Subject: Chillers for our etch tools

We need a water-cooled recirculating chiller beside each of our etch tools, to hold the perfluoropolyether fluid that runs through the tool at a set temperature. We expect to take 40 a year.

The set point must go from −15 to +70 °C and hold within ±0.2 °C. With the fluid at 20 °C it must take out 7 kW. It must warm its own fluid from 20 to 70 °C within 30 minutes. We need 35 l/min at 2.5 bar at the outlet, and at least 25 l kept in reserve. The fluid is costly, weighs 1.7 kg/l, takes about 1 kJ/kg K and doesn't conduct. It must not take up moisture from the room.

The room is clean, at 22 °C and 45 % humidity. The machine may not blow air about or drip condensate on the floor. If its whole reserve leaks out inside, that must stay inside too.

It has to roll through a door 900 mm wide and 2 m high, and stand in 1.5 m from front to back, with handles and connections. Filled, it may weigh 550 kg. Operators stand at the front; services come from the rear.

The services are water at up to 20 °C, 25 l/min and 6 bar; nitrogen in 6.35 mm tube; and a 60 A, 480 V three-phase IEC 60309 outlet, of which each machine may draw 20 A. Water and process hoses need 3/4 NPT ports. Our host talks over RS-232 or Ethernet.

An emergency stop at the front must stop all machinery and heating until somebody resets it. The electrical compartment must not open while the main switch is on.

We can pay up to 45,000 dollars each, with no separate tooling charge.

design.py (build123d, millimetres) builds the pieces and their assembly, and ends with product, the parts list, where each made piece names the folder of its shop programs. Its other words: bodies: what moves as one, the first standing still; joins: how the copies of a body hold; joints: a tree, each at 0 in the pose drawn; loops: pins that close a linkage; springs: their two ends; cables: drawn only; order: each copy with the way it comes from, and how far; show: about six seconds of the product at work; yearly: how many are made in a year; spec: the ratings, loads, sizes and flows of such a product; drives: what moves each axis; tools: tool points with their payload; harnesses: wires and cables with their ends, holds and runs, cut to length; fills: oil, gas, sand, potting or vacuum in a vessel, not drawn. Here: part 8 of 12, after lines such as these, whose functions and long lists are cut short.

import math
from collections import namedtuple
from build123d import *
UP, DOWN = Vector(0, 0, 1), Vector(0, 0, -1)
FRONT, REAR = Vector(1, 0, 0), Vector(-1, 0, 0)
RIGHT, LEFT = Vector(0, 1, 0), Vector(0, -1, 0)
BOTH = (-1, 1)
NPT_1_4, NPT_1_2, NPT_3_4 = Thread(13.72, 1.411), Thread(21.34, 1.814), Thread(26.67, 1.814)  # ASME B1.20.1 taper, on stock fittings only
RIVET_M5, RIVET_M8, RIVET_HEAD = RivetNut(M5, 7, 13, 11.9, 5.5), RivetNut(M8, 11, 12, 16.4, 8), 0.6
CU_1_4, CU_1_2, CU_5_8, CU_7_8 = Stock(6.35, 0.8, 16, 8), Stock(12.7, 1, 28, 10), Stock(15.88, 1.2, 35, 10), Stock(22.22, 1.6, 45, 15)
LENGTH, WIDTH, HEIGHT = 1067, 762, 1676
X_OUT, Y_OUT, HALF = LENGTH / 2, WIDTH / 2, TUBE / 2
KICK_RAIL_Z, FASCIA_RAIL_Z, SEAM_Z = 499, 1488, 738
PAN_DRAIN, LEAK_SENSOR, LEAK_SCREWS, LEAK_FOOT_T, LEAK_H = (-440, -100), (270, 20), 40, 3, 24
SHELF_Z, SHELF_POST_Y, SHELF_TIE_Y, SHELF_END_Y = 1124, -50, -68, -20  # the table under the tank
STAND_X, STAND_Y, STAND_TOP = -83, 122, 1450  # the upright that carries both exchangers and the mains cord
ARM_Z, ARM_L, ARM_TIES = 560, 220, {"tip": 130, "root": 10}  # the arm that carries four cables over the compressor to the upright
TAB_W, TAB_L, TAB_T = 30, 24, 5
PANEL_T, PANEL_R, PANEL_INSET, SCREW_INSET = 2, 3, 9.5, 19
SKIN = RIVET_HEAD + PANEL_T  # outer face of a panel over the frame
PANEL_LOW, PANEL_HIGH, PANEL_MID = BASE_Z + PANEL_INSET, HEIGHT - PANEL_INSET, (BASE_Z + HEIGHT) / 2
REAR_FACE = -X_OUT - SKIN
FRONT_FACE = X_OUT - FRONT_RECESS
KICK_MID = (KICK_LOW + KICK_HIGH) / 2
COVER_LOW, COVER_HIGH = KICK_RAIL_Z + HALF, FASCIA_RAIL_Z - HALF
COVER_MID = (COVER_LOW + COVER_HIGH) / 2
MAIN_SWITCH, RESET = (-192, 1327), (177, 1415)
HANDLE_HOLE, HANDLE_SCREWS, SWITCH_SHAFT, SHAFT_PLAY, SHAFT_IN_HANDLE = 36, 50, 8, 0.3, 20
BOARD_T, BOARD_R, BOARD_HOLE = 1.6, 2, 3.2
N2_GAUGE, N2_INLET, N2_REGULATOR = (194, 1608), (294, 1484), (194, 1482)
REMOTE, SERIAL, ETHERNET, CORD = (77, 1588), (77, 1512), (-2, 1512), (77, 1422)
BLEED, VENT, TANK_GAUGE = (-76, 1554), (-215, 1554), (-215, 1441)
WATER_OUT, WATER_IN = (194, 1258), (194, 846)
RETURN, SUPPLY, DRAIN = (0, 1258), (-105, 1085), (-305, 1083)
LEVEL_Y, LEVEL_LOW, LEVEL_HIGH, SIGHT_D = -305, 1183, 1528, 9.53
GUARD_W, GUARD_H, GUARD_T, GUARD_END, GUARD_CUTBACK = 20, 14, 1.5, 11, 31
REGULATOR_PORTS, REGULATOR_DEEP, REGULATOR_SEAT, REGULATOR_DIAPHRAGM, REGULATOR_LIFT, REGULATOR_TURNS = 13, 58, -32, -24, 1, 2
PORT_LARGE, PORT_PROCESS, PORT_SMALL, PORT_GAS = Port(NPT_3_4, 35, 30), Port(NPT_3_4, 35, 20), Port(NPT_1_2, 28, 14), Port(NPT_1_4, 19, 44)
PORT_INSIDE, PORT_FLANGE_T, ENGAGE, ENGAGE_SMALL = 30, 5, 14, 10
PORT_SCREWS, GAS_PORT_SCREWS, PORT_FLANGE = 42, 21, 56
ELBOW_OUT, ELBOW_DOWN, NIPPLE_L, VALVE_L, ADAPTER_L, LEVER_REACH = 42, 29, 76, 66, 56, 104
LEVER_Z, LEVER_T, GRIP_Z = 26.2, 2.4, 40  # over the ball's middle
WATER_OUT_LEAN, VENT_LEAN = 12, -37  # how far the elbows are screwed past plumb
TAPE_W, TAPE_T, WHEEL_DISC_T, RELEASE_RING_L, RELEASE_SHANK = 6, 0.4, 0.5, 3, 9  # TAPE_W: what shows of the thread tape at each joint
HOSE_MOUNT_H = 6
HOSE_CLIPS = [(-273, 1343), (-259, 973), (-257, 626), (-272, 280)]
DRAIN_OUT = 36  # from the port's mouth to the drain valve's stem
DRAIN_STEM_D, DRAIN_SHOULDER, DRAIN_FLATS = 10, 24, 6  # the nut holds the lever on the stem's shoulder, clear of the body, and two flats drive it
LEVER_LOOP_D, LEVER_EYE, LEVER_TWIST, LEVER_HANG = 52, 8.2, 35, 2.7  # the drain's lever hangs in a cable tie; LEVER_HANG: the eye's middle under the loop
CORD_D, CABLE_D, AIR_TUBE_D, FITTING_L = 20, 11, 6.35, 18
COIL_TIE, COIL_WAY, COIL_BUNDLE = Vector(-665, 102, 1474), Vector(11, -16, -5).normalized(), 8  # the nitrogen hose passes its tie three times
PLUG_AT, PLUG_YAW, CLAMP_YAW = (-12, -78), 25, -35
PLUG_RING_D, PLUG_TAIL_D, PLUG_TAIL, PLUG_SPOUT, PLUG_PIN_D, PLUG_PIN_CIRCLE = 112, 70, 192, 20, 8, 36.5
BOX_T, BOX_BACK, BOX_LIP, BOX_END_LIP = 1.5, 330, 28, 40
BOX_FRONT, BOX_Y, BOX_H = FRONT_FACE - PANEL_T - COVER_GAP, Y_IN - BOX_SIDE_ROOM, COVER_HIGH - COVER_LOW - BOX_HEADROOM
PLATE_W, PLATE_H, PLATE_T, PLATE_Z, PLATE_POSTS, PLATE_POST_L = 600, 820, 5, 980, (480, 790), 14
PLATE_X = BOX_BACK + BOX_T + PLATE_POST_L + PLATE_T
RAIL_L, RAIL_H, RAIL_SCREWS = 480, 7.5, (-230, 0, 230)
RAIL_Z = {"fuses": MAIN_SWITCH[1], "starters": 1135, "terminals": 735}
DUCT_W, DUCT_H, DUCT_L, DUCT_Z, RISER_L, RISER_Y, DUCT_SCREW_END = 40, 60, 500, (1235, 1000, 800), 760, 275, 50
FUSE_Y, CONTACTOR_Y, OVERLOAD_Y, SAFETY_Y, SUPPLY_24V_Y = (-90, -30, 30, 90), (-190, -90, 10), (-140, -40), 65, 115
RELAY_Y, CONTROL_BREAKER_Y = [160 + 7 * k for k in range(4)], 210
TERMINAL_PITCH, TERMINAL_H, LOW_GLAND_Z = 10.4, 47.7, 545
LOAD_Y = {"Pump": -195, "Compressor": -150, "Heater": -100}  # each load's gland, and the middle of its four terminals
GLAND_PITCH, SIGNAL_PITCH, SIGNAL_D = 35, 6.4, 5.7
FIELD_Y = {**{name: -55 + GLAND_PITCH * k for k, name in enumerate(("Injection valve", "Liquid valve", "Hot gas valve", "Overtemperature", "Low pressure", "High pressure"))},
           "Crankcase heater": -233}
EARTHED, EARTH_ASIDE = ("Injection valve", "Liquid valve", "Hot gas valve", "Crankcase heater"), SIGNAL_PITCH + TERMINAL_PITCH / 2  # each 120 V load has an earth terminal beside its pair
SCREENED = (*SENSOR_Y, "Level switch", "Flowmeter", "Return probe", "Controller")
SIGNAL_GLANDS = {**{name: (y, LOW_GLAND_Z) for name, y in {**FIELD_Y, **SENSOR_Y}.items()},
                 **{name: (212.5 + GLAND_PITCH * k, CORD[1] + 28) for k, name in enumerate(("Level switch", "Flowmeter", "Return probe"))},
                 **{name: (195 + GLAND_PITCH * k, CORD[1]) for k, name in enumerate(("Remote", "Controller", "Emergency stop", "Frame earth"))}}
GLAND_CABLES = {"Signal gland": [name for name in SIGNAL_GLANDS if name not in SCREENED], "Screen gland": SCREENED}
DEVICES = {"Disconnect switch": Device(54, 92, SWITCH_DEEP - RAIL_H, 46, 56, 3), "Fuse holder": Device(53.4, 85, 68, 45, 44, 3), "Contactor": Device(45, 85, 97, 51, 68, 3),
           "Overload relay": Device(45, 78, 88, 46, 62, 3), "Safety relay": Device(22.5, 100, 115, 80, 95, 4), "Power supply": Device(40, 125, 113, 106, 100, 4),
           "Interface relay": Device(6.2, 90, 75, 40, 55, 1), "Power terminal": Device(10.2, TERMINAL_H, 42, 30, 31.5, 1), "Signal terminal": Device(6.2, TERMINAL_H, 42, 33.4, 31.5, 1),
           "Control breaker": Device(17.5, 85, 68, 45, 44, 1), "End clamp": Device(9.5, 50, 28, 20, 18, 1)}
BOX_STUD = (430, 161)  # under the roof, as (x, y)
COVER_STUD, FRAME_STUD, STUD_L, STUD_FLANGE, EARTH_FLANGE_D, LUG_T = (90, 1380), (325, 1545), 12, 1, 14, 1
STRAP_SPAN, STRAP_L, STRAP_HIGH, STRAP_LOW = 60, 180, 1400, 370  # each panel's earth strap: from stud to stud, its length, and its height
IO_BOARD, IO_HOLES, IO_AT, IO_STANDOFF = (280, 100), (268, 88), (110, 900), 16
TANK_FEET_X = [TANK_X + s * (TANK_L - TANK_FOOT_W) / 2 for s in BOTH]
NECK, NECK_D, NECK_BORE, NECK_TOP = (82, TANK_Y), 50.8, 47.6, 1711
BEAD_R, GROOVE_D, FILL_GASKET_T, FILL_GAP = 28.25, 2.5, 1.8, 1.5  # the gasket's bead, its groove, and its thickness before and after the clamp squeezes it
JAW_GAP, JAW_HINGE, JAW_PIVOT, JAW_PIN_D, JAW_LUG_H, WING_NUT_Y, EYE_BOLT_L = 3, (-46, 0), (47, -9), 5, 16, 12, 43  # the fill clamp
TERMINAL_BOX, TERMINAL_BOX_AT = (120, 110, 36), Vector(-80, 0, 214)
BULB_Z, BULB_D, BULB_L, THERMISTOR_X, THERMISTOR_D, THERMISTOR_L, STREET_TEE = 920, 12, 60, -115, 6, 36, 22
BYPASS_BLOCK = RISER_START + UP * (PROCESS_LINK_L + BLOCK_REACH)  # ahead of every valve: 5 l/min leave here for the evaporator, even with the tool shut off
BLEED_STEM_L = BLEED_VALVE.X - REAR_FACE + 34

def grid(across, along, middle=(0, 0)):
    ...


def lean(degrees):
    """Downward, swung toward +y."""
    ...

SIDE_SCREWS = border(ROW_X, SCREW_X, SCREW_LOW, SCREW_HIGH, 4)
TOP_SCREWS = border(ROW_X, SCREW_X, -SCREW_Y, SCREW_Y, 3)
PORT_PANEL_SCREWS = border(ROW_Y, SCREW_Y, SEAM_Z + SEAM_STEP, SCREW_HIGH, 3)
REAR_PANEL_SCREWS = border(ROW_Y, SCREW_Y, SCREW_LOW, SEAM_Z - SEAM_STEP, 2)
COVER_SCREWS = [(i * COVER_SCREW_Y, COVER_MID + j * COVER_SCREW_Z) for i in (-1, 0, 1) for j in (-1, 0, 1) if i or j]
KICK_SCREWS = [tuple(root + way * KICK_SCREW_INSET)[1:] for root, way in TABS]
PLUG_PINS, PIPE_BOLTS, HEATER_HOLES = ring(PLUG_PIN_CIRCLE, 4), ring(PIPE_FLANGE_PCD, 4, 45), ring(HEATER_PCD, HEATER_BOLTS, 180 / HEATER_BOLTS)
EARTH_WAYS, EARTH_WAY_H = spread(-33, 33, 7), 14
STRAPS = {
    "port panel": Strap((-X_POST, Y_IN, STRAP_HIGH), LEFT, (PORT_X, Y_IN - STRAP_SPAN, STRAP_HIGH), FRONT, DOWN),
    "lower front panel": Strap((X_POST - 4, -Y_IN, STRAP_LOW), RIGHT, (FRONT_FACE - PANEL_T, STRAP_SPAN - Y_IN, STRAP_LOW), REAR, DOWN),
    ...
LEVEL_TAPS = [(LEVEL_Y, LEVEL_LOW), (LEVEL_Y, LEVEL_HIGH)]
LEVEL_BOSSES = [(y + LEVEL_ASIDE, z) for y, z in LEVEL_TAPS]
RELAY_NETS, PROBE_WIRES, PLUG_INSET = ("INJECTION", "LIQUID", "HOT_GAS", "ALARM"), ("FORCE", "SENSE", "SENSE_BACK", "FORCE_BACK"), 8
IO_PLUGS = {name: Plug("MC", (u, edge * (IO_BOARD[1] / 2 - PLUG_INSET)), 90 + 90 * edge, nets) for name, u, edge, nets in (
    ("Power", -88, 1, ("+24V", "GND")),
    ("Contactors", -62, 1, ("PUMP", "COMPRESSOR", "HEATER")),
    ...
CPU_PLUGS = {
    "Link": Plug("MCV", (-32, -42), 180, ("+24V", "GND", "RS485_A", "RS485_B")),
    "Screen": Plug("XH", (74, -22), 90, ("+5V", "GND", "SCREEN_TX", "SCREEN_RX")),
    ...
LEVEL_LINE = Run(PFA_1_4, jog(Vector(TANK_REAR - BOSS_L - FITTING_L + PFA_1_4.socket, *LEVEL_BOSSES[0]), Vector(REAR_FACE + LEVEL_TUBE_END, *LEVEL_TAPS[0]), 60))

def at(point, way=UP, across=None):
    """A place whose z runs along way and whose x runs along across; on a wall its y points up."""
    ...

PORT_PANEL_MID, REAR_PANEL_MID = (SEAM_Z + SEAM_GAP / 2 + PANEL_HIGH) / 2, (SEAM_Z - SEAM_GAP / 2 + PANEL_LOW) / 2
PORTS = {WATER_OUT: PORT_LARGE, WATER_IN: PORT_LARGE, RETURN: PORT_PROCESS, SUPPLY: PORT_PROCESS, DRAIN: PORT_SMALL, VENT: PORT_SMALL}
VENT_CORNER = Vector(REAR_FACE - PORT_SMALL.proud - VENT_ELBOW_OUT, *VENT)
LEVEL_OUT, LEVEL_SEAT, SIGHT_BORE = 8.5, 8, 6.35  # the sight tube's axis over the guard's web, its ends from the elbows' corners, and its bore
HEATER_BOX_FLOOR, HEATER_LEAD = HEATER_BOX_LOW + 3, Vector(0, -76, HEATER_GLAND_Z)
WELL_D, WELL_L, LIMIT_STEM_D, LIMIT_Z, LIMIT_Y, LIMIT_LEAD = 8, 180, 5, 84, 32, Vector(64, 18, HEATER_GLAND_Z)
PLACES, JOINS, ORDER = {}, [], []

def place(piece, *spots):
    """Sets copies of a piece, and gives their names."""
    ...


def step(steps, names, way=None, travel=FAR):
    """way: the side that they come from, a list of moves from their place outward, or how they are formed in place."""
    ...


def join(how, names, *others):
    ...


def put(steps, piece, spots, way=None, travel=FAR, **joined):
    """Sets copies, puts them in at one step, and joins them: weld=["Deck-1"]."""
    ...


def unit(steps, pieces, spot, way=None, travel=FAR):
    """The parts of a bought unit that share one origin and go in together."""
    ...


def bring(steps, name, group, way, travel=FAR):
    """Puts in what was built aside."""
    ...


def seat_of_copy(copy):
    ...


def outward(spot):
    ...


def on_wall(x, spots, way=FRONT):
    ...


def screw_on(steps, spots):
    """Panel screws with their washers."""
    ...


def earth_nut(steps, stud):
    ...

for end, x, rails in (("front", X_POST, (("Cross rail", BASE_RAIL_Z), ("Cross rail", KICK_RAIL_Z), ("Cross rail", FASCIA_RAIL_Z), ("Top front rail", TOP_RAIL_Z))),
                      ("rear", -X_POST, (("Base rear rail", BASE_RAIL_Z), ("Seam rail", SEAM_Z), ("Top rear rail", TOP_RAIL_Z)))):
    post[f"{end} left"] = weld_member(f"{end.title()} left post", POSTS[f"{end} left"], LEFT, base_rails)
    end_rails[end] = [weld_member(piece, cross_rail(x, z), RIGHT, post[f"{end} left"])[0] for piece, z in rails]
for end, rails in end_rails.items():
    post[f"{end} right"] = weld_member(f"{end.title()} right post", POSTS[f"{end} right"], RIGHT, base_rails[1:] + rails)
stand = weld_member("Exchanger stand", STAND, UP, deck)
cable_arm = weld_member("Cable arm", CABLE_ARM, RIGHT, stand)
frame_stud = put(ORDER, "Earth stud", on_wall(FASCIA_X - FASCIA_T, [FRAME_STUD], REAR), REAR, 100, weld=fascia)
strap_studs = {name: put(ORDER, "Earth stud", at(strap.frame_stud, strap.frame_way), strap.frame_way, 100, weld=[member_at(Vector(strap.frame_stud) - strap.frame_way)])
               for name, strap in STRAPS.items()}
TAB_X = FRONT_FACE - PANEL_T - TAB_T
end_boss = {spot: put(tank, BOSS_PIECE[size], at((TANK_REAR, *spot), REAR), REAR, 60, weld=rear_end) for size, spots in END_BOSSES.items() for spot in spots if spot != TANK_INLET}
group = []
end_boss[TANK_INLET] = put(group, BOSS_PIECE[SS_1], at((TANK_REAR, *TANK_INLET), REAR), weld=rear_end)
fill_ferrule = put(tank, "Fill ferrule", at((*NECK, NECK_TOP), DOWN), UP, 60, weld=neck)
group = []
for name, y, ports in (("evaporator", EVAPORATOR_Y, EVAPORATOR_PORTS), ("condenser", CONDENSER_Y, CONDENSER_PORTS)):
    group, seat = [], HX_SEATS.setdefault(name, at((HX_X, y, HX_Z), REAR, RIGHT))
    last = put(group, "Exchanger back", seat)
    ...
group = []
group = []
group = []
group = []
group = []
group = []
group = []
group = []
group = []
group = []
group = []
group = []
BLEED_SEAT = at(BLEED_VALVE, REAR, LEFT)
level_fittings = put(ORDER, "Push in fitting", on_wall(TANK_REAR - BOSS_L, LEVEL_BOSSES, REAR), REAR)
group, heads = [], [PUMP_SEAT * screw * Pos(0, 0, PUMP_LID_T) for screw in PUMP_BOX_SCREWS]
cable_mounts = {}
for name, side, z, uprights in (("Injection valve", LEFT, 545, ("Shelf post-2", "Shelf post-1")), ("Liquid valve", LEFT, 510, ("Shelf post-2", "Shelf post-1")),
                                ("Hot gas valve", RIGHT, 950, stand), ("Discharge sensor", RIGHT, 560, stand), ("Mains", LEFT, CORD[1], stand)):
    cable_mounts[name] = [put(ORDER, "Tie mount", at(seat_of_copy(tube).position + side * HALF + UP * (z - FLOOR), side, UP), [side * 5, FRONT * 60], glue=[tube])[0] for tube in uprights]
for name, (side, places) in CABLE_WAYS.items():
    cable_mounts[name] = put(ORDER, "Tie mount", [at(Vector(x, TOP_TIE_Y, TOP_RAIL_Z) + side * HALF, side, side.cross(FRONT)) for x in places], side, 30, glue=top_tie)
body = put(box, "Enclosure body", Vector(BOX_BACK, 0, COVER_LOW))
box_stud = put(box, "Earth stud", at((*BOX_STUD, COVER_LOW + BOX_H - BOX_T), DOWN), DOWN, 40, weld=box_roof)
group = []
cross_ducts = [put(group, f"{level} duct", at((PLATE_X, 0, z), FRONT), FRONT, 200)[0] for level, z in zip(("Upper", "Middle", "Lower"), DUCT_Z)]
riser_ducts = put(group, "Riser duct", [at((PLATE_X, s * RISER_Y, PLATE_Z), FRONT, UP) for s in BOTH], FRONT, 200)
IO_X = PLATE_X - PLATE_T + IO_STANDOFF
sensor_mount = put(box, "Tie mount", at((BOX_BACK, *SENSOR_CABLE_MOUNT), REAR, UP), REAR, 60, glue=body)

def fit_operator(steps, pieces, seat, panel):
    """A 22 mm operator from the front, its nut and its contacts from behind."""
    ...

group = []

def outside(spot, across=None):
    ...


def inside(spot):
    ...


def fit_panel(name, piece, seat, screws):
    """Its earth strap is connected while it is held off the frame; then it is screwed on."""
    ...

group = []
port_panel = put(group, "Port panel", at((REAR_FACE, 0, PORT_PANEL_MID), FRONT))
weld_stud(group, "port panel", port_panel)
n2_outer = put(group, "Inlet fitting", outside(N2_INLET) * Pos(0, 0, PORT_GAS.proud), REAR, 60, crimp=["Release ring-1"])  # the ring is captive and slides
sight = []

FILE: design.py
sight_tube = put(sight, "Sight tube", Vector(REAR_FACE - GUARD_T - LEVEL_OUT, LEVEL_Y, LEVEL_LOW + LEVEL_SEAT))
for spot, way in zip(LEVEL_TAPS, (UP, DOWN)):
    seat = outside(spot, way) * Pos(0, 0, GUARD_T)
    put(sight, "Ear clamp", seat * at((LEVEL_SEAT + 3, 0, LEVEL_OUT), FRONT, UP), -way, 60, clamp=sight_tube)
    put(sight, "Level elbow", seat, -way, 60, press=sight_tube)
bring(group, "sight gauge", sight, REAR, 60)
put(group, "Level elbow nut", [inside(spot) for spot in LEVEL_TAPS], FRONT, 60)
bring(ORDER, "port panel", group, REAR, 300)
screw_on(ORDER, [outside(spot) for spot in PORT_PANEL_SCREWS])
for stud in strap_studs["port panel"]:
    earth_nut(ORDER, stud)
put(ORDER, "Device screw", [outside(corner) for spot in PORTS for corner in grid(PORT_SCREWS, PORT_SCREWS, spot)], REAR, 100)
put(ORDER, "Panel nut", outside(BLEED), REAR, 100)
# With the left panel still off, each level hose is cut to fit and pushed home at both ends; the collets bite it.
for k, (fitting, (_, z)) in enumerate(zip(level_fittings, LEVEL_TAPS), 1):
    put(ORDER, "Level tube", LEVEL_LINE.points[0] + UP * (z - LEVEL_LOW), "threaded", clamp=[fitting, f"Level elbow-{k}"])
put(ORDER, "Level lagging", LEVEL_LINE.points[0], "wound", glue=end_boss[LEVEL_BOSSES[0]])
put(ORDER, "Bleed valve wheel", BLEED_SEAT * Pos(0, 0, BLEED_STEM_L), REAR, 60)
put(ORDER, "Bleed wheel disc", BLEED_SEAT * Pos(0, 0, BLEED_STEM_L + 6), REAR, 60)
bleed_nut = put(ORDER, "Handle nut", BLEED_SEAT * Pos(0, 0, BLEED_STEM_L + 6 + WHEEL_DISC_T), REAR, 60)

# The other panels
for piece, ducts in (("Cross duct cover", cross_ducts), ("Riser duct cover", riser_ducts)):
    for name in ducts:
        put(ORDER, piece, seat_of_copy(name), FRONT, 200, snap=[name])
put(ORDER, "Cover gasket", at((BOX_FRONT, 0, COVER_LOW + BOX_H / 2), FRONT), FRONT, 100, glue=body)
group = []
front_cover = put(group, "Front cover", at((FRONT_FACE - PANEL_T, 0, COVER_MID), FRONT))
cover_stud = put(group, "Cover earth stud", on_wall(FRONT_FACE - PANEL_T, [COVER_STUD], REAR), REAR, 40, weld=front_cover)
earth_nut(group, *cover_stud)
unit(group, ("Main switch base", "Main switch handle", "Padlock hasp"), at((FRONT_FACE, *MAIN_SWITCH), FRONT), FRONT, 60)
put(group, "Device screw", on_wall(FRONT_FACE - PANEL_T, [(MAIN_SWITCH[0], MAIN_SWITCH[1] + s * HANDLE_SCREWS / 2) for s in BOTH], REAR), REAR, 60)
fit_operator(group, ("Reset button body", "Reset button cap"), at((FRONT_FACE, *RESET), FRONT), PANEL_T)
bring(ORDER, "front cover", group, FRONT, 200)
screw_on(ORDER, on_wall(FRONT_FACE, COVER_SCREWS))
fit_panel("lower front panel", "Lower front panel", at((TAB_X + TAB_T, 0, KICK_MID), FRONT), on_wall(FRONT_FACE, KICK_SCREWS))
lower_rear = fit_panel("lower rear panel", "Lower rear panel", at((REAR_FACE, 0, REAR_PANEL_MID), FRONT), [outside(spot) for spot in REAR_PANEL_SCREWS])
for side, out in (("left", LEFT), ("right", RIGHT)):
    fit_panel(f"{side} panel", "Side panel", at(out * (Y_OUT + RIVET_HEAD) + UP * PANEL_MID, out), [at(Vector(x, 0, z) + out * (Y_OUT + SKIN), out) for x, z in SIDE_SCREWS])
top_panel = fit_panel("top panel", "Top panel", UP * (HEIGHT + RIVET_HEAD), [at((x, y, HEIGHT + SKIN)) for x, y in TOP_SCREWS])

# Fittings outside
put(ORDER, "Fill gasket", Vector(*NECK, NECK_TOP), UP, 60)
fill_cap = put(ORDER, "Fill cap", Vector(*NECK, NECK_TOP + FILL_GAP), UP, 60)
FILL_CLAMP = Pos(*NECK, NECK_TOP + FILL_GAP / 2) * Rot(0, 0, CLAMP_YAW)
for piece, out in (("Fill clamp jaw", LEFT), ("Fill clamp nut jaw", RIGHT)):  # the clamp comes pinned together and is swung shut
    put(ORDER, piece, FILL_CLAMP, out.rotate(Axis.Z, CLAMP_YAW), 60, clamp=fill_ferrule + fill_cap)
put(ORDER, "Fill clamp bolt", FILL_CLAMP * at(JAW_PIVOT, RIGHT), FRONT.rotate(Axis.Z, CLAMP_YAW), 60)
for spot, jaw in ((JAW_HINGE, "Fill clamp nut jaw-1"), (JAW_PIVOT, "Fill clamp jaw-1")):
    put(ORDER, "Fill clamp pin", FILL_CLAMP * Pos(spot), UP, 60, press=[jaw])
WING_NUT_SEAT = FILL_CLAMP * at((JAW_PIVOT[0], WING_NUT_Y), RIGHT)
put(ORDER, "Fill wing nut", WING_NUT_SEAT, outward(WING_NUT_SEAT), 30)
ball_valves = {}
for name, spot, down in (("water outlet valve", WATER_OUT, lean(WATER_OUT_LEAN)), ("water inlet valve", WATER_IN, DOWN), (None, RETURN, DOWN), (None, SUPPLY, DOWN)):
    seat = outside(spot, down) * Pos(0, 0, PORTS[spot].proud)
    put(ORDER, "Thread tape", seat, "wound", tie=put(ORDER, "Street elbow", seat, REAR, 100))  # tape is wound on before its thread goes in
    mouth = Vector(REAR_FACE - PORTS[spot].proud - ELBOW_OUT, *spot) + down * ELBOW_DOWN
    if name:
        nipple = put(ORDER, "Pipe nipple", at(mouth - down * ENGAGE, down), down, 40)
        ball = mouth + down * (NIPPLE_L - 2 * ENGAGE + VALVE_L / 2)
        shut = at(ball, REAR, down.cross(REAR))
        seats = place("Ball valve seat", at(ball, down), at(ball, -down))
        turning = [copy for piece in ("Valve ball", "Ball valve lever", "Ball valve grip") for copy in place(piece, shut)]
        step(ORDER, place("Ball valve body", at(ball, REAR, down)) + seats + turning, down, 40)
        ball_valves[name] = (ball, seats[0], turning + put(ORDER, "Handle nut", shut * Pos(0, 0, LEVER_Z + LEVER_T), REAR, 40))
        join("press", turning[2:3], turning[1])
        put(ORDER, "Thread tape", [at(mouth, down), at(ball - down * VALVE_L / 2, -down)], "wound", tie=nipple)
        mouth = ball + down * VALVE_L / 2
    put(ORDER, "Thread tape", at(mouth, down), "wound", tie=put(ORDER, "Hose adapter", at(mouth, down, REAR.cross(down)), down, 40))
DRAIN_MOUTH = Vector(REAR_FACE - PORT_SMALL.proud, *DRAIN)
DRAIN_BALL = DRAIN_MOUTH + REAR * DRAIN_OUT
step(ORDER, place("Drain valve body", at(DRAIN_MOUTH, REAR)) + place("Drain valve stem", at(DRAIN_BALL, UP, LEFT)), REAR, 100)
drain_nut = put(ORDER, "Hex nut", DRAIN_BALL + UP * DRAIN_SHOULDER, UP, 40)
put(ORDER, "Drain cap", at(DRAIN_BALL + DOWN * 24, DOWN), DOWN, 40)
LEVER_LOOP = DRAIN_MOUTH + REAR * 7 + DOWN * (LEVER_LOOP_D - NPT_1_2.d) / 2
lever = put(ORDER, "Drain lever", at(LEVER_LOOP + DOWN * (LEVER_LOOP_D / 2 + LEVER_HANG), RIGHT.rotate(Axis.Z, LEVER_TWIST), DOWN), [DOWN * 60, REAR * 100])
put(ORDER, "Drain lever tie", at(LEVER_LOOP, REAR), "tied", tie=lever, rests=["Drain valve body-1"])
vent_elbow = put(ORDER, "Vent elbow", outside(VENT, lean(VENT_LEAN)) * Pos(0, 0, PORT_SMALL.proud), REAR, 100)
mounts = [put(ORDER, "Tie mount", outside(spot), REAR, 40, glue=port_panel if spot[1] > SEAM_Z else lower_rear) for spot in HOSE_CLIPS]
hose = put(ORDER, "Vent hose", VENT_CORNER, "threaded", press=vent_elbow)  # pushed over the barb and laid along its mounts
for spot, mount in zip(HOSE_CLIPS, mounts):
    put(ORDER, "Hose tie", outside(spot), "tied", tie=hose + mount)
put(ORDER, "Coil tie", COIL_TIE, "tied", tie=put(ORDER, "Nitrogen hose", COIL_TIE, "wound", clamp=n2_outer))  # the fitting's collet bites the hose

PLUG_TILT = math.atan((PLUG_RING_D - PLUG_TAIL_D) / 2 / (PLUG_TAIL - 6))
PLUG_WAY = Vector(math.cos(PLUG_TILT), 0, math.sin(PLUG_TILT)).rotate(Axis.Z, PLUG_YAW)
PLUG_SEAT = at((*PLUG_AT, HEIGHT + SKIN + PLUG_RING_D / 2 * math.cos(PLUG_TILT) + 6 * math.sin(PLUG_TILT)), PLUG_WAY)
plug = step(ORDER, [name for piece in ("Plug body", "Plug ring", "Plug shroud") for name in place(piece, PLUG_SEAT)]
            + place("Plug pin", *[PLUG_SEAT * Pos(x, y) for x, y in PLUG_PINS]), UP, 200)
join("press", plug[3:], plug[2])
join("rests", plug[:1], *top_panel, plug[1])



DUCT_GAPS, CORE_COLOURS = {z: [] for z in DUCT_Z}, ("brown", "blue", "black", "white")
WIRE_GAP, CABLE_GAP, GLAND_BOW = 10, 36, 70  # openings in a duct for a wire and for the bend of a cable; how far a cable stands out from its gland


def end(copy, by, point, out, **more):
    return {"on": copy, "by": by, "at": list(point), "out": list(out), **more}


def end_on(copy, by, point, out=UP, **more):
    """An end whose point and way out are given in the piece's own coordinates."""
    spot = seat_of_copy(copy) * at(point, out)
    return end(copy, by, spot.position, outward(spot), **more)


def hose_run(name, kind, first, last, *via, **ties):
    return {"name": name, "after": "@port panel", "ends": {"a": first, "b": last}, "holds": ties, "runs": [["a", *via, "b"]],
            "cables": [{"kind": kind, "d": AIR_TUBE_D, "from": "a", "to": "b"}]}


def fitting_end(copy, proud=0):
    return end_on(copy, "fitting", (0, 0, FITTING_L + proud))


def regulator_end(way):
    return end("Regulator body-1", "fitting", Vector(REAR_FACE + REGULATOR_DEEP, *N2_REGULATOR) + way * REGULATOR_PORTS, FRONT)


def load_cable(load, last, *via, **ties):
    """From a load's terminals, through its gland, to its terminal box."""
    y, gland_copy = LOAD_Y[load], f"Cable gland-{list(LOAD_Y).index(load) + 1}"
    cores = [(f"{load} {phase}", colour, LOAD_AMPS[load]) for phase, colour in (("T1", "black"), ("T2", "brown"), ("T3", "grey"))] + [("PE", "green-yellow")]
    return {"name": f"{load} cable", "after": "@enclosure",
            "ends": {"terminals": end(f"Power terminal-{3 * list(LOAD_Y).index(load) + 2}", "ferrule", (PLATE_X + 24, y, RAIL_Z["terminals"] - TERMINAL_H / 2), DOWN,
                                      row=list(RIGHT), pitch=TERMINAL_PITCH),
                     "strip": {"by": "strip", "at": [BOX_BACK + 25, y, LOW_GLAND_Z], "along": list(FRONT)}, "load": last},
            "holds": {"gland": {"by": gland_copy, "at": [BOX_BACK - 10, y, LOW_GLAND_Z], "along": list(FRONT)}, **ties},
            "runs": [dressed("terminals", [], "strip"), ["strip", 35, "gland", *via, "load"]],
            "wires": [[net, f"terminals.{k}", f"strip.{k}", f"2.5 mm2 {colour} 600 V", *more] for k, (net, colour, *more) in enumerate(cores, 1)],
            "cables": [{"kind": "4x2.5 grey tray cable 600 V", "d": CABLE_D, "from": "strip", "to": "load",
                        "cores": [[net, str(k), str(k), colour, *more] for k, (net, colour, *more) in enumerate(cores, 1)]}]}


def terminal(copy, way, pole=None, depth=36):
    """The upper or lower terminals of a device on a rail: all in a row, or one of them."""
    size = DEVICES[copy.rpartition("-")[0]]
    pitch = size.width / size.poles
    aside = 0 if pole is None else (pole - (size.poles + 1) / 2) * pitch
    point = seat_of_copy(copy).position + Vector(min(depth, size.shoulder - RAIL_H), aside, 0) + way * size.height / 2
    return end(copy, "ferrule", point, way, row=list(RIGHT), pitch=pitch)


def field_terminal(name, core, way=UP):
    return terminal(f"Signal terminal-{2 * list(FIELD_Y).index(name) + core}", way)


def load_terminal(load, phase=2):
    return {**terminal(f"Power terminal-{3 * list(LOAD_Y).index(load) + phase}", UP), "pitch": TERMINAL_PITCH}


def coil_terminal(contactor):
    return terminal(f"Contactor-{contactor}", DOWN, 3, 18)


def coil_return(contactor):
    return terminal(f"Contactor-{contactor}", DOWN, 1, 18)


def trip_terminal(overload, pole):
    """The contact that an overload relay opens."""
    return terminal(f"Overload relay-{overload}", DOWN, pole, 18)


def relay_pair(relay, way):
    """The two terminals of an interface relay: its input above, its output below."""
    return {**terminal(f"Interface relay-{relay}", way, depth=34), "row": list(FRONT), "pitch": 20}


def relay_terminal(relay, side):
    return end_on(f"Solid state relay-{relay}", "ferrule", (side * 14.5, 30, 16), RIGHT)


def transformer_terminal(aside):
    return end_on("Control transformer-1", "ferrule", (aside, 15, 106), RIGHT, row=list(RIGHT), pitch=20)


def earth_way(number, way=RIGHT):
    return end_on("Earth bar-1", "ferrule", Vector(EARTH_WAYS[number], 0, EARTH_WAY_H) + way * 6, way)


def earth_lug(stud, out):
    seat = seat_of_copy(stud)
    return end(stud, "ring M5", (seat * Pos(0, 0, STUD_FLANGE)).position, out, row=list(outward(seat)))


def duct_entry(wire_end, lane=0, gap=WIRE_GAP):
    """The corners from a terminal into the next cross duct, which is opened there."""
    (x, y, z), up = wire_end["at"], round(wire_end["out"][2])
    level, deepest = min((d for d in DUCT_Z if (d - z) * up > 0), key=lambda d: abs(d - z)), PLATE_X + DUCT_H - 8
    DUCT_GAPS[level].append((-up, y, gap))
    return [[x, y, level + lane]] if x <= deepest + 1 else [[x, y, z + up * 25], [deepest, y, level - up * 45], [deepest, y, level + lane]]


def dressed(first, points, last):
    """A run that is bent by hand along the points, and cut to fit."""
    return {"via": [first, 0, *points, last], "dressed": True}


def through_ducts(first, last, lane=0, via=None):
    """The corners from one device to another; lane keeps a run beside others in the same duct."""
    there, back = duct_entry(first, lane), via or duct_entry(last, lane)[::-1]
    a, b = there[-1], back[0]
    return there + ([] if a[2] == b[2] else [[x, math.copysign(RISER_Y, a[1] + b[1]) + lane, z] for x, _, z in (a, b)]) + back


def panel_wires(name, first, last, kind, amps, *nets, lane=0, via=None):
    return {"name": name, "after": "@backplate", "ends": {"a": first, "b": last}, "runs": [dressed("a", through_ducts(first, last, lane, via), "b")],
            "wires": [[net, f"a.{k}", f"b.{k}", kind, amps] for k, net in enumerate(nets, 1)]}


def looped(name, first, last, kind, amps, net, lane=0):
    """From one terminal to its neighbour, in twin ferrules, with a turn of slack in the duct."""
    (x, y, z), turn, back = duct_entry(last, lane)[-1], 18, -18 * last["out"][2]
    return panel_wires(name, first, last, kind, amps, net, lane=lane, via=[[x - turn, first["at"][1], z], [x - turn, y, z + back], [x, y, z + back]])


def relay_feed(name, relay):
    """The two liquid valves' relays get 120 V through the compressor contactor's auxiliary contact; the hot gas valve's relay gets it from ahead of that contact."""
    last = terminal(f"Interface relay-{relay}", DOWN, depth=44)
    if name == "Hot gas valve":
        return panel_wires(f"{name} relay feed", running_contact(UP), last, AC_WIRE, 0.1, "Safe 120", lane=-14)
    if relay == 1:
        return panel_wires(f"{name} relay feed", running_contact(DOWN), last, AC_WIRE, 0.2, "Valves 120", lane=-12)
    return looped(f"{name} relay feed", terminal(f"Interface relay-{relay - 1}", DOWN, depth=44), last, AC_WIRE, 0.1, "Valves 120", lane=-12)


def safety_contact(number, way):
    """The safety relay's volt-free contacts: 13, 23, 33 and 43 above, 14, 24, 34 and 44 below."""
    return terminal("Safety relay-1", way, number, 44 if way == UP else 24)


def mirror_contact(contactor, way):
    """21 and 22, closed only while all the contactor's poles are open."""
    return terminal(f"Contactor-{contactor}", way, 2, 30)


def running_contact(way):
    """13 and 14 of the compressor's contactor."""
    return terminal("Contactor-2", way, 3, 32)


def interface_plug(name):
    u, v = IO_PLUGS[name].at
    out = UP if v > 0 else DOWN
    mouth = Vector(IO_X + BOARD_T + 4, IO_AT[0] + u, IO_AT[1] + v) + out * PLUG_INSET
    return {"board": "Interface board-1", "ref": f"J{list(IO_PLUGS).index(name) + 1}", "at": list(mouth), "out": list(out), "keyed": "coding keys", "fitted_in_place": True}


def controller_plug(name, **more):
    return {"board": "Controller board-1", "ref": f"J{list(CPU_PLUGS).index(name) + 1}", "keyed": "each lead reaches its own header only", **more}


def interface_wires(plug, amps, *devices, lane=0):
    """From one connector of the interface board to devices that share its pins evenly."""
    nets, first, names = IO_PLUGS[plug].nets, interface_plug(plug), [f"device{k + 1}" for k in range(len(devices))]
    each = len(nets) // len(devices)
    return {"name": f"{plug} wires", "after": "@backplate", "ends": {"board": first, **dict(zip(names, devices))},
            "runs": [dressed("board", through_ducts(first, device, lane), name) for name, device in zip(names, devices)],
            "wires": [[net, f"board.{k + 1}", f"{names[k // each]}.{k % each + 1}", DC_WIRE, amps] for k, net in enumerate(nets)]}


def controller_lead(plug, amps, last, *via):
    return {"name": f"{plug} lead", "after": "Controller board-1", "ends": {"board": controller_plug(plug), "device": last}, "runs": [["board", *via, "device"]],
            "wires": [[net, f"board.{k}", f"device.{k}", f"AWG24 {colour}", amps] for k, (net, colour) in enumerate(zip(CPU_PLUGS[plug].nets, CORE_COLOURS), 1)]}


def up_the_riser(name, first, lane):
    """The corners from an end, through the right riser duct, to the cable's gland under the roof."""
    there = duct_entry(first, lane, CABLE_GAP)
    x, _, z = there[-1]
    return there + [[x, RISER_Y + lane, z], [BOX_BACK + GLAND_BOW, RISER_Y + lane, PLATE_Z + RISER_L / 2 + 15], [BOX_BACK + GLAND_BOW, *SIGNAL_GLANDS[name]]]


def down_the_riser(name, lane):
    """The corners from a connector of the interface board, through the right riser duct, to the cable's gland over the floor."""
    there = duct_entry(interface_plug(name), lane, CABLE_GAP)
    x, _, z = there[-1]
    return there + [[x, RISER_Y + lane, z], [BOX_BACK + GLAND_BOW, RISER_Y + lane, PLATE_Z - RISER_L / 2 - 15], [BOX_BACK + GLAND_BOW, *SIGNAL_GLANDS[name]]]

def phases(prefix):
    return [f"{prefix}{k}" for k in (1, 2, 3)]


def signal_gland(name):
    piece = "Screen gland" if name in SCREENED else "Signal gland"
    return {"by": f"{piece}-{GLAND_CABLES[piece].index(name) + 1}", "at": [BOX_BACK - 10, *SIGNAL_GLANDS[name]], "along": list(FRONT)}


def field_cable(name, last, nets, *via, first=None, inside=(), amps=0.3, **ties):
    """From its terminals, or from first, through its own gland to a coil, a heater or a switch; a 120 V load has an earth core as well."""
    y, z = SIGNAL_GLANDS[name]
    cores, row = [(net, colour, amps) for net, colour in zip(nets, CORE_COLOURS)], Vector(PLATE_X + 24, y, RAIL_Z["terminals"] - TERMINAL_H / 2)
    first = first or end(field_terminal(name, 1)["on"], "ferrule", row, DOWN, row=list(RIGHT), pitch=SIGNAL_PITCH)
    if name in EARTHED:
        cores.append(("PE", "green-yellow"))
        first["pins"] = {str(k): list(row + RIGHT * aside) for k, aside in enumerate((-SIGNAL_PITCH / 2, SIGNAL_PITCH / 2, EARTH_ASIDE), 1)}
    return {"name": f"{name} cable", "after": "@port panel",
            "ends": {"terminals": first, "strip": {"by": "strip", "at": [BOX_BACK + 25, y, z], "along": list(FRONT)}, "device": last},
            "holds": {"gland": signal_gland(name), **ties},
            "runs": [dressed("terminals", inside, "strip"), ["strip", 35, "gland", *via, "device"]],
            "wires": [[net, f"terminals.{k}", f"strip.{k}", f"0.5 mm2 {colour} 600 V", *more] for k, (net, colour, *more) in enumerate(cores, 1)],
            "cables": [{"kind": f"{len(cores)}x0.5 grey control cable 600 V", "d": SIGNAL_D, "from": "strip", "to": "device",
                        "cores": [[net, str(k), str(k), *more] for k, (net, *more) in enumerate(cores, 1)]}]}


def sensor_cable(name, last, *via, plug=None, nets=None, lane=0, inside=None, amps=0.02, **ties):
    """Twisted cores that keep their screen and 600 V jacket right up to the interface board's plug; the gland earths the screen."""
    first, nets = interface_plug(plug or name), nets or IO_PLUGS[name].nets
    return {"name": f"{name} cable", "after": "@port panel", "ends": {"board": first, "device": last}, "holds": {"gland": signal_gland(name), **ties},
            "runs": [dressed("board", inside or up_the_riser(name, first, lane), "gland"), ["gland", *via, "device"]],
            "cables": [{"kind": f"{len(nets)}x0.34 grey screened cable 600 V", "d": SIGNAL_D, "from": "board", "to": "device",
                        "cores": [[net, str(k), str(k), colour, amps] for k, (net, colour) in enumerate(zip(nets, CORE_COLOURS), 1)]}]}


def remote_cable(*via, **ties):
    """The start contact goes to the interface board, the alarm contact comes from the last interface relay."""
    board, relay = interface_plug("Remote"), relay_pair(len(RELAY_Y), DOWN)
    harness = field_cable("Remote", end_on("Remote socket-1", "solder", (0, 0, -18), DOWN, pitch=4), (*IO_PLUGS["Remote"].nets, "Alarm 13", "Alarm 14"), *via,
                          first=board, inside=up_the_riser("Remote", board, -8), **ties)
    harness["ends"]["relay"] = relay
    harness["runs"].append(dressed("relay", up_the_riser("Remote", relay, -8), "strip"))
    for pin, wire in enumerate(harness["wires"][2:], 1):
        wire[1] = f"relay.{pin}"
    return harness


def overhead_ties(way, side, *names):
    """Two cables share each row of mounts on the top tie; side says which of them."""
    return {name: mount_tie(mount, side) for name, mount in zip(names, cable_mounts[way])}


def upright_tie(copy, side, z, along, lane=0):
    """A cable tie that holds a control cable against one side of an upright tube."""
    foot = seat_of_copy(copy).position
    return {"tie": copy, "at": list(Vector(foot.X, foot.Y + lane, z) + side * (HALF + SIGNAL_D / 2)), "along": list(along)}


def arm_ties(side, lane=0):
    return {name: {"tie": cable_arm[0], "at": list(Vector(x, STAND_Y + lane, ARM_Z) + side * (HALF + SIGNAL_D / 2)), "along": list(REAR)} for name, x in ARM_TIES.items()}


def mount_tie(mount, side=0, d=SIGNAL_D, along=REAR):
    aside = side * (d / 2 + 0.2)
    return {"tie": mount, "at": list((seat_of_copy(mount) * Pos(aside, aside / 2, HOSE_MOUNT_H + d / 2)).position), "along": list(along)}


def post_tie(z):
    return {"tie": "Shelf post-2", "at": [TANK_FEET_X[1], SHELF_POST_Y + HALF + CABLE_D / 2, z], "along": list(UP)}


CORD_FREE = 2540
CORD_DRAPE = [[-305, -245, 1730], [-370, -155, 1715], [-365, -40, 1700], [-365, 55, 1705], [-440, 90, 1720], [-510, 55, 1690], [-550, 50, 1605], [-565, -30, 1410],
              [-580, -75, 1205], [-575, -150, 1020], [-560, -180, 800], [-565, -20, 680], [-565, 70, 845], [-560, 75, 1045], [-650, 25, 1240]]
FEEDER_Y = (MAIN_SWITCH[0] + FUSE_Y[0]) / 2
FEEDER_LOOP = [[PLATE_X + 36, y, z] for y, z in ((FEEDER_Y, DUCT_Z[0]), (FEEDER_Y, CORD[1]), (FUSE_Y[0], CORD[1]))]
DUCT_GAPS[DUCT_Z[0]].append((1, FEEDER_Y, 12))
STOP_TERMINALS = terminal("Safety relay-1", DOWN, depth=52)
STOP_RISER = duct_entry(STOP_TERMINALS) + [[PLATE_X + 52, RISER_Y, z] for z in (DUCT_Z[1], CORD[1])]
LOAD_AMPS = {"Pump": 3, "Compressor": 7.5, "Heater": 5.4}
FEEDER_WIRE, POWER_WIRE, AC_WIRE, DC_WIRE, EARTH_WIRE = "6 mm2 black 600 V", "2.5 mm2 black 600 V", "AWG18 red 600 V", "AWG18 blue 600 V", "10 mm2 green-yellow 600 V"
NEUTRAL_WIRE, NEUTRALS = "AWG18 white 600 V", ("Hot gas valve", "Liquid valve", "Injection valve", "Crankcase heater")  # looped from one to the next in twin ferrules
UNDER_THE_TIE = [230, 50, 1590]
COVER_EARTH_L, RESET_LEAD_L = 760, 620  # both hang in a loop, long enough for the cover to stand on the floor against the frame
JUMPER_LOOP = [[-600, 81, 1588], [-662, 116, 1486], [-658, 92, 1486], [-600, 75, 1588]]

SERIAL_PINS = {"TXD": 2, "RXD": 3, "GND": 5}  # TIA-574, a female DCE port for a straight lead to the host

# Supplies
#   480 V three-phase, 17 A, from a 60 A outlet: plug, 10 mm2 mains cord, main breaker (30 A, the disconnect switch), 6 mm2 feeder, fuse holders 1 to 4
#   120 V, 2.5 A: control transformer behind fuse holder 4 (1.5 A), then the control breaker (2 A), for the 24 V supply and, through safety contact 43-44, all that lies outside
#   24 V DC, 5 A: rail supply, for both boards, the sensors, the safety relay and, through its contacts 13-14, 23-24 and 33-34, the contactor coils
# Loads
#   Pump, 3 A: fuse holder 1 (6 A), contactor 1, overload relay 1, pump cable
#   Compressor, 7.5 A: fuse holder 2 (15 A), contactor 2, overload relay 2, compressor cable
#   Heater, 5.4 A: fuse holder 3 (8 A), contactor 3, both solid-state relays, heater cable
#   Injection and liquid coils, 0.1 A each: auxiliary contact of contactor 2, so that they shut whenever the compressor stops; interface relays 1 and 2; an earthed cable each
#   Hot gas coil, 0.1 A: live from Reset, whether the compressor runs or not; interface relay 3; earthed cable
#   Crankcase heater, 0.5 A, self-limiting: on from Reset, earthed crankcase heater cable
# Coils, each switched to ground by the interface board
#   Pump: safety contact 13-14, overload relay 1
#   Compressor: safety contact 23-24, high and low pressure switches (a cable each), overload relay 2
#   Heater: safety contact 33-34, overtemperature switch on the highest sheath, overtemperature cable
#   Overloads, high pressure and overtemperature are reset by hand. The board reads the end of each chain (trips wires), gives the alarm and holds off a restart.
#   Before each start, and after a low-pressure trip, the board opens the hot gas valve until the low side is over the switch's cut-in of 1.2 bar.
# Inputs
#   Supply and return probes, supply pressure, discharge temperature, flowmeter, level switch, leak sensor: interface board, a screened cable each
#   Emergency stop, two channels, Reset, and the three contactors' mirror contacts: safety relay; emergency stop cable, reset lead and feedback wires
#   Start, Stop, screen, serial and Ethernet sockets: controller board; remote socket: interface board and interface relay 4
#   The cross pin in the main switch's shaft holds the front cover on until it is turned off.
HARNESSES = [
    {"name": "Mains cord",
     "ends": {"plug": end("Plug body-1", "mould", (PLUG_SEAT * Pos(0, 0, -PLUG_TAIL - PLUG_SPOUT)).position, -PLUG_WAY),
              "strip": {"by": "strip", "at": [BOX_BACK + 40, *CORD], "along": list(FRONT)},
              "switch": end("Disconnect switch-1", "ferrule", (PLATE_X + 40, MAIN_SWITCH[0], MAIN_SWITCH[1] + 46), UP, row=list(RIGHT), pitch=18),
              "earth": earth_way(0)},
     "holds": {"rear": {"by": "Cord gland-2", "at": [REAR_FACE - 12, *CORD], "along": list(FRONT)},
               "stand": mount_tie(*cable_mounts["Mains"], d=CORD_D),
               "box": {"by": "Cord gland-1", "at": [BOX_BACK - 12, *CORD], "along": list(FRONT)}},
     "runs": [["plug", CORD_FREE, *CORD_DRAPE, "rear", 468, "stand", 404, "box", 52, "strip"],
              dressed("strip", [[420, 40, 1422], [410, -150, 1430]], "switch"),
              dressed("strip", [[505, 85, 1422], [505, 150, 1432], [400, 139, 1410]], "earth")],  # the earth core has the most slack
     "cables": [{"kind": "4x10 black rubber flex cord 600 V", "d": CORD_D, "from": "plug", "to": "strip",
                 "cores": [["L1", "1", "1", "black", 17], ["L2", "2", "2", "red", 17], ["L3", "3", "3", "white", 17], ["PE", "4", "4", "green-yellow"]]}],
     "wires": [["L1", "strip.1", "switch.1", "10 mm2 black 600 V", 17], ["L2", "strip.2", "switch.2", "10 mm2 red 600 V", 17], ["L3", "strip.3", "switch.3", "10 mm2 white 600 V", 17],
               ["PE", "strip.4", "earth.1", "10 mm2 green-yellow 600 V"]]},
    load_cable("Pump", end_on("Pump terminal lid-1", "lead", (0, 0, 22)), 250),
    load_cable("Compressor", end_on("Compressor terminal box-1", "lead", (0, -TERMINAL_BOX[1] / 2 - 18, TERMINAL_BOX[2] / 2), LEFT), 470, [200, 0, 480]),
    load_cable("Heater", end_on("Immersion heater-1", "lead", HEATER_LEAD, LEFT),
               295, [240, -50, 570], "low", 285, "high", 240, low=post_tie(720), high=post_tie(1000)),
    panel_wires("Feeder", terminal("Disconnect switch-1", DOWN), terminal("Fuse holder-1", UP), FEEDER_WIRE, 17, *phases("Switched L"), via=FEEDER_LOOP),
    *[{"name": f"Fuse bridge {k}", "after": "@backplate", "ends": {"a": terminal(f"Fuse holder-{k}", UP, depth=depth), "b": terminal(f"Fuse holder-{k + 1}", UP, depth=depth)},
       "runs": [dressed("a", [[PLATE_X + depth, y, CORD[1]] for y in FUSE_Y[k - 1:k + 1]], "b")],
       "wires": [[net, f"a.{pole}", f"b.{pole}", FEEDER_WIRE, 14] for pole, net in enumerate(phases("Switched L"), 1)]} for k, depth in enumerate((22, 36, 22), 1)],
    *[panel_wires(f"{load} fuse wires", terminal(f"Fuse holder-{k}", DOWN), terminal(f"Contactor-{k}", UP, depth=48), POWER_WIRE, LOAD_AMPS[load], *phases(f"{load} L"), lane=8 * (k % 2))
      for k, load in enumerate(LOAD_Y, 1)],
    *[wires for k, load in enumerate(("Pump", "Compressor"), 1) for wires in (
        panel_wires(f"{load} contactor wires", terminal(f"Contactor-{k}", DOWN, depth=48), terminal(f"Overload relay-{k}", DOWN, depth=48), POWER_WIRE, LOAD_AMPS[load], *phases(f"{load} K")),
        panel_wires(f"{load} overload wires", terminal(f"Overload relay-{k}", UP), load_terminal(load), POWER_WIRE, LOAD_AMPS[load], *phases(f"{load} T"), lane=9 * k - 18))],
    *[wires for k in (1, 2) for wires in (
        panel_wires(f"Heater relay {k} feed", terminal("Contactor-3", DOWN, k, 48), relay_terminal(k, -1), POWER_WIRE, LOAD_AMPS["Heater"], f"Heater K{k}", lane=4 * k - 16),
        panel_wires(f"Heater relay {k} output", relay_terminal(k, 1), load_terminal("Heater", k), POWER_WIRE, LOAD_AMPS["Heater"], f"Heater T{k}", lane=4 * k + 3))],
    panel_wires("Heater third phase", terminal("Contactor-3", DOWN, 3, 48), load_terminal("Heater", 3), POWER_WIRE, LOAD_AMPS["Heater"], "Heater T3", lane=15),
    panel_wires("Transformer primary", terminal("Fuse holder-4", DOWN, 1.5), transformer_terminal(22), POWER_WIRE, 0.7, "Control L1", "Control L2", lane=10),
    panel_wires("Transformer secondary", transformer_terminal(-32), terminal("Control breaker-1", DOWN), AC_WIRE, 1.5, "X1", lane=-12),
    panel_wires("Power supply input", terminal("Control breaker-1", UP, depth=24), terminal("Power supply-1", DOWN, 1), AC_WIRE, 0.7, "L120", lane=4),
    panel_wires("Power supply neutral", transformer_terminal(-12), terminal("Power supply-1", DOWN, 2), NEUTRAL_WIRE, 1.5, "N120", lane=4),
    panel_wires("Safety contact 43 feed", terminal("Control breaker-1", UP), safety_contact(4, UP), AC_WIRE, 0.8, "L120", lane=-10),
    panel_wires("Running contact feed", safety_contact(4, DOWN), running_contact(UP), AC_WIRE, 0.3, "Safe 120", lane=-8),
    *[wires for k, name in enumerate(list(FIELD_Y)[:3], 1) for wires in (
        relay_feed(name, k),
        panel_wires(f"{name} relay output", terminal(f"Interface relay-{k}", DOWN, depth=24), field_terminal(name, 1), AC_WIRE, 0.1, name, lane=12 - 3 * k))],
    panel_wires(f"{NEUTRALS[0]} neutral", terminal("Power supply-1", DOWN, 2), field_terminal(NEUTRALS[0], 2), NEUTRAL_WIRE, 0.8, "N120", lane=-9),
    *[panel_wires(f"{name} neutral", field_terminal(before, 2), field_terminal(name, 2), NEUTRAL_WIRE, 0.7, "N120", lane=-9) for before, name in zip(NEUTRALS, NEUTRALS[1:])],
    panel_wires("Crankcase heater feed", safety_contact(4, DOWN), field_terminal("Crankcase heater", 1), AC_WIRE, 0.5, "Safe 120", lane=-12),
    panel_wires("Safety relay supply", terminal("Power supply-1", UP, depth=24), terminal("Safety relay-1", UP, depth=24), DC_WIRE, 1, "+24V", "GND"),
    panel_wires("Safety contact 13 feed", terminal("Power supply-1", UP, 1), safety_contact(1, UP), DC_WIRE, 0.9, "+24V", lane=14),
    *[looped(f"Safety contact {k}3 feed", safety_contact(k - 1, UP), safety_contact(k, UP), DC_WIRE, 0.6, "+24V", lane=12) for k in (2, 3)],
    *[panel_wires(f"Feedback wire {k}", *ends, DC_WIRE, 0.05, f"Feedback {k}", lane=-4) for k, ends in enumerate((
        (terminal("Safety relay-1", UP, 1, 34), mirror_contact(3, UP)), (mirror_contact(3, DOWN), mirror_contact(2, DOWN)),
        (mirror_contact(2, UP), mirror_contact(1, UP)), (mirror_contact(1, DOWN), terminal("Safety relay-1", DOWN, 1, 38))), 1)],
    panel_wires("Pump overload feed", safety_contact(1, DOWN), trip_terminal(1, 3), DC_WIRE, 0.3, "Pump safe", lane=14),
    panel_wires("Pressure switch feed", safety_contact(2, DOWN), field_terminal("High pressure", 2), DC_WIRE, 0.3, "Compressor safe", lane=-6),
    panel_wires("Pressure switch link", field_terminal("High pressure", 1), field_terminal("Low pressure", 2), DC_WIRE, 0.3, "Pressure link", lane=-13),
    panel_wires("Compressor overload feed", field_terminal("Low pressure", 1), trip_terminal(2, 3), DC_WIRE, 0.3, "Pressure good", lane=-15),
    panel_wires("Overtemperature feed", safety_contact(3, DOWN), field_terminal("Overtemperature", 2), DC_WIRE, 0.3, "Heater safe", lane=-2),
    panel_wires("Heater coil feed", field_terminal("Overtemperature", 1), coil_terminal(3), DC_WIRE, 0.3, "HEATER_PERMIT", lane=14),
    *[panel_wires(f"{load} coil feed", trip_terminal(k, 1), coil_terminal(k), DC_WIRE, 0.3, f"{load.upper()}_PERMIT", lane=12) for k, load in enumerate(("Pump", "Compressor"), 1)],
    interface_wires("Power", 1.5, terminal("Power supply-1", UP, depth=48), lane=6),
    interface_wires("Contactors", 0.3, *map(coil_return, (1, 2, 3)), lane=6),
    interface_wires("Trips", 0.01, *map(coil_terminal, (1, 2, 3)), lane=-6),
    interface_wires("Relays", 0.01, *[relay_pair(k + 1, UP) for k in range(len(RELAY_Y))]),
    interface_wires("Safety relay", 0.01, terminal("Safety relay-1", DOWN, 3.5, 38), lane=12),
    interface_wires("Heater relays", 0.01, *[end_on(f"Solid state relay-{k}", "ferrule", (0, -30, 16), LEFT, row=list(RIGHT), pitch=29) for k in (1, 2)], lane=8),
    panel_wires("Power supply earth", earth_way(6, LEFT), terminal("Power supply-1", DOWN, 4), "AWG16 green-yellow 600 V", 0, "PE", lane=-12),
    panel_wires("Transformer earth", earth_way(5, LEFT), transformer_terminal(-12), "AWG16 green-yellow 600 V", 0, "PE>N120", lane=-15),
    {"name": "Enclosure earth", "after": "@backplate", "ends": {"bar": earth_way(2), "stud": earth_lug(*box_stud, REAR)},
     "runs": [dressed("bar", [[PLATE_X + EARTH_WAY_H, BOX_STUD[1], 1460]], "stud")], "wires": [["PE", "bar.1", "stud.1", EARTH_WIRE]]},
    {"name": "Cover earth", "after": "@port panel", "ends": {"bar": earth_way(3), "stud": earth_lug(*cover_stud, DOWN)},
     "runs": [["bar", COVER_EARTH_L, [440, 165, 1400], [500, 150, 1280], [505, 110, 1130], [510, 80, 1260], "stud"]], "wires": [["PE", "bar.1", "stud.1", "4 mm2 green-yellow flex"]]},
    *[{"name": f"{name.capitalize()} earth", "after": "@port panel", "ends": {side: earth_lug(stud, STRAPS[name].out) for side, stud in zip(("post", "panel"), studs)},
       "runs": [["post", STRAP_L, "panel"]], "wires": [["PE", "post.1", "panel.1", "10 mm2 green-yellow flex"]]} for name, studs in strap_studs.items()],
    {"name": "Frame earth", "after": "@port panel", "ends": {"bar": earth_way(4), "stud": earth_lug(*frame_stud, UP)}, "holds": {"gland": signal_gland("Frame earth")},
     "runs": [dressed("bar", [[400, 200, 1395], [420, 300, 1422]], "gland"), dressed("gland", [[280, 300, 1422], [280, 320, 1520], [460, 325, 1600]], "stud")],
     "wires": [["PE", "bar.1", "stud.1", EARTH_WIRE]]},
    *[field_cable(name, end_on(coil, "lead", (53, 0, 35), FRONT), (name, "N120"), first, "front", 450, [BYPASS_BLOCK.X, -54, mount_tie(cable_mounts[name][0])["at"][2]], "rear", last, [-470, -50, 590],
                  front=mount_tie(cable_mounts[name][0]), rear=mount_tie(cable_mounts[name][1]))
      for name, coil, first, last in (("Injection valve", "Solenoid coil-2", 160, 295), ("Liquid valve", "Solenoid coil-1", 180, 360))],
    field_cable("Hot gas valve", end_on("Solenoid coil-3", "lead", (40, -13, 35), LEFT), ("Hot gas valve", "N120"), 240, "tip", 120, "root", 185, "low", 270, "stand", 385, [-310, 152, 1020],
                **arm_ties(UP, 4), low=upright_tie(*stand, FRONT, 720, UP, 4), stand=mount_tie(*cable_mounts["Hot gas valve"])),
    field_cable("Overtemperature", end_on("Overtemperature switch-1", "lead", LIMIT_LEAD, FRONT), ("HEATER_PERMIT", "Heater safe"), 215, "tip", 120, "root", 185, "low", 360, "high", 280,
                **arm_ties(UP, -4), low=upright_tie(*stand, FRONT, 720, UP, -4), high=upright_tie(*stand, FRONT, 1080, UP, -4)),
    field_cable("Low pressure", end_on("Low pressure switch-1", "lead", (0, 0, 44)), ("Pressure good", "Pressure link"), 205, "tip", 120, "root", 165, "stand", 255,
                **arm_ties(DOWN), stand=upright_tie(*stand, FRONT, 420, DOWN)),
    field_cable("High pressure", end_on("High pressure switch-1", "lead", (0, 0, 44)), ("Pressure link", "Compressor safe"), 335),
    field_cable("Emergency stop", end_on("Contact block-1", "lead", (0, 0, -50), DOWN), ("S11", "S12", "S21", "S22"), 320, first=STOP_TERMINALS, inside=STOP_RISER),
    sensor_cable("Supply probe", end_on("Temperature probe-2", "lead", (0, 0, 38)), 220, "wall", 280, [240, -60, 620], "post", 325, inside=down_the_riser("Supply probe", -6),
                 wall=mount_tie(*sensor_mount, -1, along=LEFT), post=upright_tie("Shelf post-2", LEFT, 690, UP)),
    sensor_cable("Supply pressure", end_on("Pressure transmitter-1", "lead", (0, 0, 50)), 285, "wall", 390, inside=down_the_riser("Supply pressure", 6),
                 wall=mount_tie(*sensor_mount, 1, along=LEFT)),
    sensor_cable("Discharge sensor", end_on("Discharge sensor-1", "lead", ((CU_5_8.d + THERMISTOR_D) / 2, 0, THERMISTOR_L / 2)), 285, "tip", 120, "root", 94, "stand", 255,
                 inside=down_the_riser("Discharge sensor", 12), **arm_ties(RIGHT), stand=mount_tie(*cable_mounts["Discharge sensor"])),
    sensor_cable("Leak sensor", end_on("Leak sensor-1", "lead", (0, 0, LEAK_H)), 440, [265, 100, 490], inside=down_the_riser("Leak sensor", 0)),
    field_cable("Crankcase heater", end_on("Crankcase heater-1", "lead", (0, 0, 20)), ("Safe 120", "N120"), 335, "post", 265, amps=0.5, post=upright_tie("Shelf post-2", FRONT, 380, DOWN)),
    sensor_cable("Return probe", end_on("Temperature probe-1", "lead", (0, 0, 38)), 400, "front", 280, "rear", 435, lane=8, **overhead_ties("right", -1, "front", "rear")),
    sensor_cable("Flowmeter", end_on("Flow pickup-1", "lead", (66, 0, 0), FRONT), 380, "front", 280, "rear", 480, **overhead_ties("right", 1, "front", "rear")),
    sensor_cable("Level switch", end_on("Level switch-1", "lead", (0, 9, 17), RIGHT), 415, UNDER_THE_TIE, "front", 340, lane=-8, **overhead_ties("left", 1, "front")),
    remote_cable(415, UNDER_THE_TIE, "front", 220, "middle", 220, "rear", 215, **overhead_ties("left", -1, "front", "middle", "rear")),
